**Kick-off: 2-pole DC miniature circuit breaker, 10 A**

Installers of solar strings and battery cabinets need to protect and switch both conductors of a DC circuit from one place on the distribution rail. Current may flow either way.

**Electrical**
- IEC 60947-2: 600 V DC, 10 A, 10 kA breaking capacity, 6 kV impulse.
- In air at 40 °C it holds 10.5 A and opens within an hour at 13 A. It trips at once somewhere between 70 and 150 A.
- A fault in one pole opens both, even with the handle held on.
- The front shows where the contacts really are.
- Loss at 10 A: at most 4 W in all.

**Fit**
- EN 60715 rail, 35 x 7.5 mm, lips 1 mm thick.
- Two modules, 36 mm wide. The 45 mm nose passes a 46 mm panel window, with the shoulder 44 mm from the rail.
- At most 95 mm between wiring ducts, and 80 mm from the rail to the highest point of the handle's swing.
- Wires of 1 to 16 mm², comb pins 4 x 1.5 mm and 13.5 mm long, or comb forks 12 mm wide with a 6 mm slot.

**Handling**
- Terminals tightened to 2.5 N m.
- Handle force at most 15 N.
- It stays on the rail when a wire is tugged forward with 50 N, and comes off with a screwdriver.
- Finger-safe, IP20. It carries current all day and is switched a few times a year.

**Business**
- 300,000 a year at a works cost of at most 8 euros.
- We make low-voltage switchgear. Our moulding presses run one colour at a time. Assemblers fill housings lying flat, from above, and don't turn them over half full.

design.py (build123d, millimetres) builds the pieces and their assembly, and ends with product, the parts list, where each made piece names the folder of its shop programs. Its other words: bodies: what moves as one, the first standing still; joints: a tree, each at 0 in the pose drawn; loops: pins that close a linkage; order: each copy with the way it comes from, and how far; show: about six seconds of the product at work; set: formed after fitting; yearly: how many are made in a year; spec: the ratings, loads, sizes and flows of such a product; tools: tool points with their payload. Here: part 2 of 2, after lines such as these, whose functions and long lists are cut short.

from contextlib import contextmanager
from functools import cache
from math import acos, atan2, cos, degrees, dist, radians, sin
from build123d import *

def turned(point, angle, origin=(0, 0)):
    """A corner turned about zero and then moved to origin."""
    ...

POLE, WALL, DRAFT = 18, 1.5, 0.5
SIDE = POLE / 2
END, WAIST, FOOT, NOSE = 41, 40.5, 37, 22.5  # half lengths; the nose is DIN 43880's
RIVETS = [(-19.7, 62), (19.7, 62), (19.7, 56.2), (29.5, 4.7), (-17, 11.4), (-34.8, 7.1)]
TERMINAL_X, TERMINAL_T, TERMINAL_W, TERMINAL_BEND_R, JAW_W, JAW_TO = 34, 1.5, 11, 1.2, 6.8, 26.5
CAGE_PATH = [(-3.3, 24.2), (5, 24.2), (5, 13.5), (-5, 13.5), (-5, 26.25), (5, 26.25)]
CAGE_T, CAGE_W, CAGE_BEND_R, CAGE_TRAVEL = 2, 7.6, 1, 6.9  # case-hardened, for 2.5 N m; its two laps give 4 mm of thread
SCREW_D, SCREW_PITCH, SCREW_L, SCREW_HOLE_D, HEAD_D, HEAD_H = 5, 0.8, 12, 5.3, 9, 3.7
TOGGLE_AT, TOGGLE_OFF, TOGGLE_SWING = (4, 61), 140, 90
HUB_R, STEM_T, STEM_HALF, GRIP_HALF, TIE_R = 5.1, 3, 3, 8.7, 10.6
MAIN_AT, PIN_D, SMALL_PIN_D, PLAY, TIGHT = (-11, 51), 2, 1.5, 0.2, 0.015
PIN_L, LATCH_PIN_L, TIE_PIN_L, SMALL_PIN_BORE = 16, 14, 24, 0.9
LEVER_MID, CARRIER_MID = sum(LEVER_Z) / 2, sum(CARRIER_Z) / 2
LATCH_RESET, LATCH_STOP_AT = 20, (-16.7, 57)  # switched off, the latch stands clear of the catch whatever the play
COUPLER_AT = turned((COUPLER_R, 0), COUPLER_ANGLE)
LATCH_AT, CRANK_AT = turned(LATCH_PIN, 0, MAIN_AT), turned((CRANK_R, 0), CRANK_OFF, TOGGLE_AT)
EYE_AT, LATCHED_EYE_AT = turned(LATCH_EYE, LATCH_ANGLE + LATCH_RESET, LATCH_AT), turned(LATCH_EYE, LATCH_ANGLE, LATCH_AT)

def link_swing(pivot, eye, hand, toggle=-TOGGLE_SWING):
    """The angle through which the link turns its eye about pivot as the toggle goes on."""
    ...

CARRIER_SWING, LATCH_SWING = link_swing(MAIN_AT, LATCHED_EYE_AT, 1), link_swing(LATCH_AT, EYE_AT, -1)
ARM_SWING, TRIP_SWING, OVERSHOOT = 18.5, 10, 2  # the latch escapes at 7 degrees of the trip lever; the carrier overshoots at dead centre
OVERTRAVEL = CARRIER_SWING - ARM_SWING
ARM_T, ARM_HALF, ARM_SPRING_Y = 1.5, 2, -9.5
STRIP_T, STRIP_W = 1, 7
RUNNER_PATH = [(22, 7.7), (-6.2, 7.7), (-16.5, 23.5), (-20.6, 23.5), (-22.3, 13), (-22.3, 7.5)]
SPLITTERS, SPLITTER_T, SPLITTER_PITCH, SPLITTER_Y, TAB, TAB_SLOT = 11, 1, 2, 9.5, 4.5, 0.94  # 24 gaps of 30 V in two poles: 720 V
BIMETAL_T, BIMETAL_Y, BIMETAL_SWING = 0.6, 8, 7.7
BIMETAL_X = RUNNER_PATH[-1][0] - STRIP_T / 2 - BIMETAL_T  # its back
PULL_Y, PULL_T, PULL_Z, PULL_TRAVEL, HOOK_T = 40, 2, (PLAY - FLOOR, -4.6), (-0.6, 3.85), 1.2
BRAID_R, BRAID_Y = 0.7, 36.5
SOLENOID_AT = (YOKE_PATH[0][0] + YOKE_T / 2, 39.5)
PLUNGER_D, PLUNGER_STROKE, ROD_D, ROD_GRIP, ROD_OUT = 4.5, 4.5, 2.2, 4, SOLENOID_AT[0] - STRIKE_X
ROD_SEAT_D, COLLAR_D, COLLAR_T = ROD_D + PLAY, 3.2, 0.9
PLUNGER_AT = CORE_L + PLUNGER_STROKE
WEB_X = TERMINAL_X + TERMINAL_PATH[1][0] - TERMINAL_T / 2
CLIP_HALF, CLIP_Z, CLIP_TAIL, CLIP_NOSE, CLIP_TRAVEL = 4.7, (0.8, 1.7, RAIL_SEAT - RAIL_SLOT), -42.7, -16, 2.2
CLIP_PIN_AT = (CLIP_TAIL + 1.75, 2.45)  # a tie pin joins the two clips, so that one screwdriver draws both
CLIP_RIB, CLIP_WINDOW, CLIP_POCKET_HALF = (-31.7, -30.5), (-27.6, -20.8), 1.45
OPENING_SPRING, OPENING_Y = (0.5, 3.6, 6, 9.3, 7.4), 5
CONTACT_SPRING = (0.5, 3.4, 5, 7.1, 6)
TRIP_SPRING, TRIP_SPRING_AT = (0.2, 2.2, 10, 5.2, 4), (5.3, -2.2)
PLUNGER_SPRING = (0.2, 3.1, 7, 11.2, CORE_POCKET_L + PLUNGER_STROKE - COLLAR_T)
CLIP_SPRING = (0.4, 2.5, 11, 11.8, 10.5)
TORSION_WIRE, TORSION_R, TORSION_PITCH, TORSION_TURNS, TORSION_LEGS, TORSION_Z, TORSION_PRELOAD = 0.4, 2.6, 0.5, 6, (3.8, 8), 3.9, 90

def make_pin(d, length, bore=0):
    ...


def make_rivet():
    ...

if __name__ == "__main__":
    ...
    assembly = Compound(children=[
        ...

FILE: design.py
        *[Plane.YZ.offset(-TIE_PIN_L / 2) * Pos(centre) * make_pin(SMALL_PIN_D, TIE_PIN_L, SMALL_PIN_BORE) for centre in (turned((TIE_R, 0), TOGGLE_OFF, TOGGLE_AT), CLIP_PIN_AT)],  # Tie pin
        *[Plane.YZ * Pos(centre) * make_rivet() for centre in RIVETS],  # Rivet
    ])


LATCHED = {"latch 1": -LATCH_RESET, "trip 1": 0, "trip 2": 0}
TRIPPED = {"carrier 1": 0, "trip 1": -TRIP_SWING, "trip 2": -TRIP_SWING}


def made(material, finish, *names, **more):
    return {name: {"folder": name.lower().replace(" ", "_"), "material": material, "finish": finish, **more} for name in names}


def hinge(body, on, centre, limits, **more):
    return {"name": body, "type": "hinge", "on": on, "moves": body, "at": centre, "axis": [1, 0, 0], "range": limits, **more}


def slide(body, at, axis, limits, **more):
    return {"name": body, "type": "slide", "on": "case", "moves": body, "at": at, "axis": axis, "range": limits, **more}


def stop(joint, at, *between):
    return {"joint": joint, "at": at, "between": between}


def spring(copy, first, second, start, span):
    return {"copy": copy, "from": [first, start], "to": [second, [a + b for a, b in zip(start, span)]]}


def put(*copies, way=(-1, 0, 0), travel=25):
    return {"put": copies, "from": way, "travel": travel}


def group(name, first, *steps):
    return {"group": name, "steps": [{"put": [first]}, *steps]}


def braid(name, n, first, length, second):
    ends = {key: {"on": on, "by": "weld", "at": at, "out": out} for key, (on, at, out) in (("a", first), ("b", second))}
    wire = [f"pole {n}", "a.1", "b.1", "1.5 mm2 PTFE flex brown", 10]
    return {"name": name, "after": f"@thermal release {n}", "ends": ends, "runs": [["a", length, "b"]], "wires": [wire]}


def scene(seconds, toggle, latch=-LATCH_RESET, trip=0, release=()):
    return {"move": {"toggle": toggle, "latch 1": latch, "trip 1": trip, "trip 2": trip, **dict(release)}, "seconds": seconds}


def tripping(release, touches, frees, ends):
    """A release of one pole opens both with the toggle still on; then the toggle springs back and resets the latches."""
    return [scene(0.15, -TOGGLE_SWING, release={release: touches}), scene(0.3, -TOGGLE_SWING, trip=-TRIP_SWING, release={release: frees}),
            scene(0.4, -TOGGLE_SWING, LATCH_SWING, -TRIP_SWING, {release: ends}),
            *[scene(0.2, angle, link_swing(LATCH_AT, EYE_AT, -1, angle), -TRIP_SWING, {release: 0}) for angle in (-55, -25, 0)], scene(0.15, 0, 0)]


def clamp(k, way):
    """The terminal plate's jaw goes through the cage straight; then its lip is folded up."""
    return group(f"clamp {k}", f"Cage-{k}", put(f"Terminal plate-{k}", way=(0, -way, 0)))


def terminal(k, x, y):
    """The entries of product for terminal k, whose screw stands at x, y."""
    screw, cage, plate = f"Terminal screw-{k}", f"Cage-{k}", f"Terminal plate-{k}"
    return {
        "bodies": [(f"screw {k}", [screw]), (f"cage {k}", [cage])],
        "joints": [slide(f"cage {k}", [x, y, CAGE_PATH[0][1]], [0, 0, 1], [0, CAGE_TRAVEL]),
                   {"name": f"screw {k}", "type": "screw", "on": f"cage {k}", "moves": f"screw {k}", "at": [x, y, CAGE_PATH[0][1]], "axis": [0, 0, -1],
                    "pitch": SCREW_PITCH, "range": [0, 360 * CAGE_TRAVEL / SCREW_PITCH], "holds_by": [screw, cage]}],
        "followers": [{"joint": f"cage {k}", "between": [screw, plate], "toward": -1}],
        "stops": [stop(f"cage {k}", 0, cage, f"Base-{(k + 1) // 2}"), stop(f"cage {k}", CAGE_TRAVEL, cage, plate)],
    }


def pole(n, x):
    """The entries of product for pole n, whose seam lies at x."""
    a, b = 2 * n - 1, 2 * n
    carrier, latch, trip, arm, link, plunger, rod = (f"{body} {n}" for body in ("carrier", "latch", "trip", "arm", "link", "plunger", "rod"))
    base = f"Base-{n}"
    splitters = [f"Splitter-{(n - 1) * SPLITTERS + k + 1}" for k in range(SPLITTERS)]
    return {
        "bodies": [(carrier, [f"Carrier-{n}", f"Latch pin-{n}", f"Flag-{n}"]), (latch, [f"Latch-{n}"]), (arm, [f"Contact arm-{n}"]),
                   (trip, [f"Trip lever-{n}", *(["Coupler-1"] if n == 2 else [])]),  # the coupler floats in both levers
                   (link, [f"Link-{n}"]), (plunger, [f"Plunger-{n}", f"Push rod-{n}"]),
                   (f"bimetal {n}", [f"Bimetal-{n}"]), (rod, [f"Pull rod-{n}"])],
        # The pivot pins are also shut in by blind holes, and the latch pin by the side walls.
        # The tie pins are sprung, 0.1 to 0.2 oversize, and drawn plain
        "joins": [[f"Pivot pin-{a}", base, "press"], [f"Pivot pin-{b}", base, "press"], ["Tie pin-1", f"Toggle-{n}", "press"],
                  ["Tie pin-2", f"Rail clip-{n}", "press"],
                  [f"Latch pin-{n}", f"Carrier-{n}", "press"], [f"Latch pin-{n}", f"Flag-{n}", "press"],
                  [f"Core-{n}", f"Sleeve-{n}", "press"],  # the core's knurl is drawn plain
                  [f"Core-{n}", f"Yoke-{n}", "stake"],
                  [f"Contact tip-{n}", f"Fixed contact-{n}", "solder"], [f"Yoke-{n}", f"Fixed contact-{n}", "solder"],  # resistance brazed
                  [f"Coil-{n}", f"Fixed contact-{n}", "weld"], [f"Coil-{n}", f"Terminal plate-{b}", "weld"],  # resistance welds
                  [f"Bimetal-{n}", f"Arc runner-{n}", "weld"],
                  [f"Calibration screw-{n}", f"Calibration nut-{n}", "glue"],  # set once in the shut pole, then locked with paint
                  [f"Magnet-{a}", base, "glue"], [f"Magnet-{b}", f"Cover-{n}", "glue"],
                  *[[splitter, f"Chute cheek-{k}", "press"] for splitter in splitters for k in (a, b)]],  # the housing keeps the cheeks on
        "joints": [hinge(carrier, "case", [x + CARRIER_MID, *MAIN_AT], [0, CARRIER_SWING + OVERSHOOT], after=LATCHED),
                   hinge(latch, carrier, [x + LEVER_MID, *LATCH_AT], [LATCH_SWING, 0], after=TRIPPED),
                   hinge(trip, carrier, [x + LEVER_MID, *MAIN_AT], [-TRIP_SWING, 0], after={"toggle": 0, "latch 1": 0, "latch 2": 0}),
                   hinge(link, "toggle", [x + LEVER_MID, *CRANK_AT], [-5, 130]),
                   hinge(arm, carrier, [x, *MAIN_AT], [-OVERTRAVEL - OVERSHOOT - 0.1, 0]),
                   hinge(f"bimetal {n}", "case", [x, BIMETAL_X + BIMETAL_T / 2, RUNNER_PATH[-2][1]], [0, BIMETAL_SWING],
                         flexes=f"Bimetal-{n}", holds_by="load"),
                   slide(rod, [x + PULL_Z[0] + 1, MAIN_AT[0], PULL_Y], [0, -1, 0], PULL_TRAVEL),
                   slide(plunger, [x, SOLENOID_AT[0] + PLUNGER_AT, SOLENOID_AT[1]], [0, -1, 0], [0, PLUNGER_STROKE])],
        "loops": [{"between": [link, latch], "at": [x + LEVER_MID, *EYE_AT], "axis": [1, 0, 0]}],
        "followers": [{"joint": arm, "between": [f"Contact arm-{n}", f"Contact tip-{n}"], "toward": 1},
                      {"joint": rod, "between": [f"Pull rod-{n}", f"Bimetal-{n}"], "pushed": True}],
        "stops": [stop("toggle", 0, f"Toggle-{n}", base), stop("toggle", -TOGGLE_SWING, f"Toggle-{n}", base),
                  stop(carrier, 0, f"Carrier-{n}", base), stop(arm, 0, f"Contact arm-{n}", f"Carrier-{n}"),
                  stop(trip, 0, f"Trip lever-{n}", f"Carrier-{n}"), stop(trip, -TRIP_SWING, f"Trip lever-{n}", f"Contact arm-{n}"),
                  stop(plunger, 0, f"Plunger-{n}", f"Sleeve-{n}"), stop(plunger, PLUNGER_STROKE, f"Plunger-{n}", f"Core-{n}"),
                  stop(rod, PULL_TRAVEL[0], f"Pull rod-{n}", f"Core-{n}"), stop(rod, PULL_TRAVEL[1], f"Pull rod-{n}", f"Cover-{n}"),
                  stop("clips", 0, f"Rail clip-{n}", base), stop("clips", CLIP_TRAVEL, f"Rail clip-{n}", base)],
        "springs": [
            spring(f"Opening spring-{n}", "case", carrier, [x + CARRIER_MID, WALL - NOSE, MAIN_AT[1] + OPENING_Y], [0, OPENING_SPRING[4], 0]),
            spring(f"Contact spring-{n}", arm, carrier, [x, *turned((-ARM_HALF, ARM_SPRING_Y), -ARM_SWING, MAIN_AT)], [0, *turned((-CONTACT_SPRING[4], 0), -ARM_SWING)]),
            spring(f"Trip spring-{n}", carrier, trip, [x + LEVER_MID, *turned(TRIP_SPRING_AT, 0, MAIN_AT)], [0, 0, TRIP_SPRING[4]]),
            spring(f"Plunger spring-{n}", plunger, "case", [x, SOLENOID_AT[0] + PLUNGER_AT - COLLAR_T, SOLENOID_AT[1]], [0, -PLUNGER_SPRING[4], 0]),
            spring(f"Clip spring-{n}", "case", "clips", [x, CLIP_RIB[1], CLIP_Z[1] + CLIP_SPRING[1] / 2], [0, CLIP_SPRING[4], 0]),
            spring(f"Toggle spring-{n}", "toggle", "case", [x + TORSION_Z, *turned((-TORSION_LEGS[0], -TORSION_R), 0, TOGGLE_AT)],
                   [TORSION_PITCH * TORSION_TURNS, sum(TORSION_LEGS), 0])],
        "harnesses": [
            braid(f"Terminal braid {n}", n, (f"Terminal plate-{a}", [x + 3.8, BRAID_R - WEB_X, JAW_TO + 1.5], [0.1, 0.8, -1]), 16,
                  (f"Arc runner-{n}", [x + STRIP_W / 2 + BRAID_R, RUNNER_PATH[-1][0], 12], [0.2, -0.3, 1])),
            braid(f"Contact braid {n}", n, (f"Bimetal-{n}", [x - 2.5, BIMETAL_X + BIMETAL_T, BRAID_Y], [0, 1, -0.5]), 17.5,
                  (f"Contact arm-{n}", [x - ARM_T / 2 - BRAID_R, *turned((-0.5, -4), -ARM_SWING, MAIN_AT)], [-0.3, *turned((0, -1), -ARM_SWING)]))],
        "order": [
            clamp(a, -1), clamp(b, 1),
            group(f"armature {n}", f"Plunger-{n}", put(f"Push rod-{n}", way=(0, -1, 0)), put(f"Plunger spring-{n}", way=(0, -1, 0)),
                  put(f"Sleeve-{n}", way=(0, 1, 0), travel=30), put(f"Core-{n}", way=(0, -1, 0))),
            group(f"magnetic release {n}", f"Fixed contact-{n}", put(f"Contact tip-{n}", way=(0, -1, 0)), put(f"Yoke-{n}", way=(0, 0, 1)),
                  put(f"Coil-{n}", way=(1, 0, 0)), put(f"@clamp {b}", way=(0, 1, 0)),
                  put(f"@armature {n}", way=(0, 1, 0), travel=50), put(f"Terminal screw-{b}", way=(0, 0, 1))),
            group(f"terminal {a}", f"@clamp {a}", put(f"Terminal screw-{a}", way=(0, 0, 1))),
            group(f"thermal release {n}", f"Arc runner-{n}", put(f"Bimetal-{n}", way=(0, -1, 0))),
            group(f"adjuster {n}", f"Calibration nut-{n}", put(f"Calibration screw-{n}", way=(0, -1, 0))),
            group(f"chute {n}", f"Chute cheek-{a}", put(*splitters), put(f"Chute cheek-{b}")),
            group(f"rocker {n}", f"Carrier-{n}", put(f"Latch pin-{n}"), put(f"Flag-{n}", way=(1, 0, 0))),
            group(f"lid {n}", f"Cover-{n}", put(f"Magnet-{b}", way=(1, 0, 0))),
            group(f"pole {n}", base, put(f"Pivot pin-{a}", f"Pivot pin-{b}", f"Magnet-{a}"), put(f"Arc shield-{a}"),
                  put(f"@magnetic release {n}"), put(f"@terminal {a}"), put(f"@rocker {n}"),
                  *[put(f"{name}-{n}") for name in ("Opening spring", "Contact arm", "Contact spring", "Trip lever", "Trip spring", "Latch",
                                                    "Toggle spring", "Toggle", "Link", "Rail clip")],
                  put(f"@thermal release {n}"), put(f"Pull rod-{n}"), put(f"@adjuster {n}"), put(f"@chute {n}"), put(f"Arc shield-{b}"),
                  put(f"@lid {n}"), put(f"Clip spring-{n}", way=(0, 0, -1)))],
    }


UNITS = [*[terminal(k + 1, x, y) for k, (x, y) in enumerate((x, y) for x in (-SIDE, SIDE) for y in (-TERMINAL_X, TERMINAL_X))],
         pole(1, -SIDE), pole(2, SIDE)]
TAKE_UP = -8  # the toggle has laid the latches on their catches
CLOSING = [scene(0.1, TAKE_UP), scene(0.7, -TOGGLE_SWING)]


def gathered(key):
    return [entry for unit in UNITS for entry in unit.get(key, [])]


product = {
    "name": "Two-pole DC miniature circuit breaker",
    "yearly": 300000,
    "pieces": {
        **made("PA6-GF30 V0", "#34343c plastic", "Base", "Cover"),
        **made("PA6-GF30 V0", "#1fb0bb plastic", "Toggle"),
        **made("acetal (POM)", "#1fb0bb plastic", "Rail clip"),
        **made("PBT-GF30 V0", "#c8281e plastic", "Carrier"),
        **made("PBT-GF30 V0", "#14b088 plastic", "Flag"),
        **made("PA6-GF30 V0", "#e6dfc8 plastic", "Latch"),
        **made("PBT-GF30 V0", "#e6dfc8 plastic", "Coupler", "Sleeve", "Push rod"),
        **made("PBT-GF30 V0", "#222226 plastic", "Trip lever"),
        **made("PPS-GF40", "#8a6a42 plastic", "Pull rod"),
        **made("brass C260", "tin", "Terminal plate", set=True),
        **made("copper ETP", "silver", "Contact arm"),
        **made("copper ETP", "copper", "Fixed contact", "Coil"),
        **made("silver contact AgSnO2", "silver", "Contact tip"),
        **made("steel DC01", "zinc steel", "Cage", threads=[{"male": False, "d": SCREW_D, "pitch": SCREW_PITCH,
                                                             "from": [0, CAGE_PATH[0][1] - CAGE_T / 2, 0], "to": [0, CAGE_PATH[-1][1] + CAGE_T / 2, 0]}]),
        **made("steel DC01", "nickel", "Splitter", "Arc runner", "Yoke"),
        **made("bimetal strip steel", "steel", "Bimetal", flexible=True),  # thermostat metal TB 20110
        **made("cold-heading steel C10C", "zinc steel", "Plunger"),
        **made("cold-heading steel C10C", "zinc steel", "Core", set=True),
        **made("bolt steel 23MnB4", "zinc steel", "Terminal screw",
               threads=[{"male": True, "d": SCREW_D, "pitch": SCREW_PITCH, "from": [0, 0, -1], "to": [0, 0, -SCREW_L]}]),
        **made("stainless steel 304", "stainless steel", "Link"),
        **made("spring steel", "steel", "Toggle spring", "Opening spring", "Contact spring", "Trip spring", "Plunger spring", "Clip spring"),
        **made("vulcanised fibre", "#a8322c plastic", "Chute cheek"),
        **made("ceramic steatite", "white ceramic", "Arc shield"),
        **made("ceramic ferrite magnet", "dark grey ceramic", "Magnet"),
        "Pivot pin": {"bought": "ISO2338 2x16"},
        "Latch pin": {"bought": "ISO2338 1.5x14"},
        "Tie pin": {"bought": "coiled spring pin 1.5 x 24, ISO 8750", "material": "spring steel", "finish": "blackened steel", "grams": 0.21},
        "Calibration screw": {"bought": "ISO4026 M2.5x6"},
        "Calibration nut": {"bought": "ISO4032 M2.5"},
        "Rivet": {"bought": "tubular rivet 2 x 0.3 x 32, DIN 7340, brass, grips 30.8", "material": "brass", "finish": "brass", "grams": 0.45, "set": True},
    },
    "bodies": {"case": ["Base-1"], "toggle": ["Toggle-1", "Toggle-2", "Tie pin-1"],
               "clips": ["Rail clip-1", "Rail clip-2", "Tie pin-2"], **dict(gathered("bodies"))},
    # The toggle swings fully whether tripped or latched; latched, it first lays the latch on its catch and then drives the carrier.
    "joints": [hinge("toggle", "case", [0, *TOGGLE_AT], [-TOGGLE_SWING, 0], after=TRIPPED),
               slide("clips", [SIDE, CLIP_RIB[1], CLIP_Z[1]], [0, -1, 0], [0, CLIP_TRAVEL]), *gathered("joints")],
    "loops": [*gathered("loops"), {"between": ["trip 2", "trip 1"], "at": [LEVER_MID - SIDE, *turned(COUPLER_AT, 0, MAIN_AT)], "axis": [1, 0, 0]}],
    **{key: gathered(key) for key in ("joins", "stops", "followers", "springs", "harnesses")},
    "order": [*gathered("order"), {"put": ["@pole 2"]}, put("Coupler-1"), put("@pole 1"), put("Tie pin-1", "Tie pin-2", travel=40),
              put(*[f"Rivet-{k + 1}" for k in range(len(RIVETS))], travel=40)],
    "show": [{"move": {"screw 1": 1440, "screw 3": 1440}, "seconds": 0.8},  # the cages rise to clamp the wires
             *CLOSING, scene(0.3, TAKE_UP), scene(0.1, 0, 0),  # on and off by hand
             *CLOSING, *tripping("plunger 2", 0.35, 2.45, PLUNGER_STROKE),  # a short circuit
             *CLOSING, *tripping("bimetal 2", 0.9, 5, 5)],  # an overload
    "spec": {"volts": 600, "amps": 10, "ka": 10, "bil_kv": 6, "watts_lost": 3.6, "ip": 20, "size": [36, 84, 70.5], "grams": 235,
             "mates": [["Base-1", "DIN foot"], ["Base-2", "DIN foot"],
                       *[[f"Base-{n}", "comb terminal", [x, way * WAIST, 19], [0, way, 0]] for n, x in ((1, -SIDE), (2, SIDE)) for way in (-1, 1)]],
             "loads": [{"joint": "toggle", "newtons": 40}, {"joint": "screw 1", "newton_metres": 2.5}],
             "swap": {"pull": [0, 0, 1], "grip": "Base-2", "release": "clips", "live": False, "tools": True}},  # both clips are drawn back
}
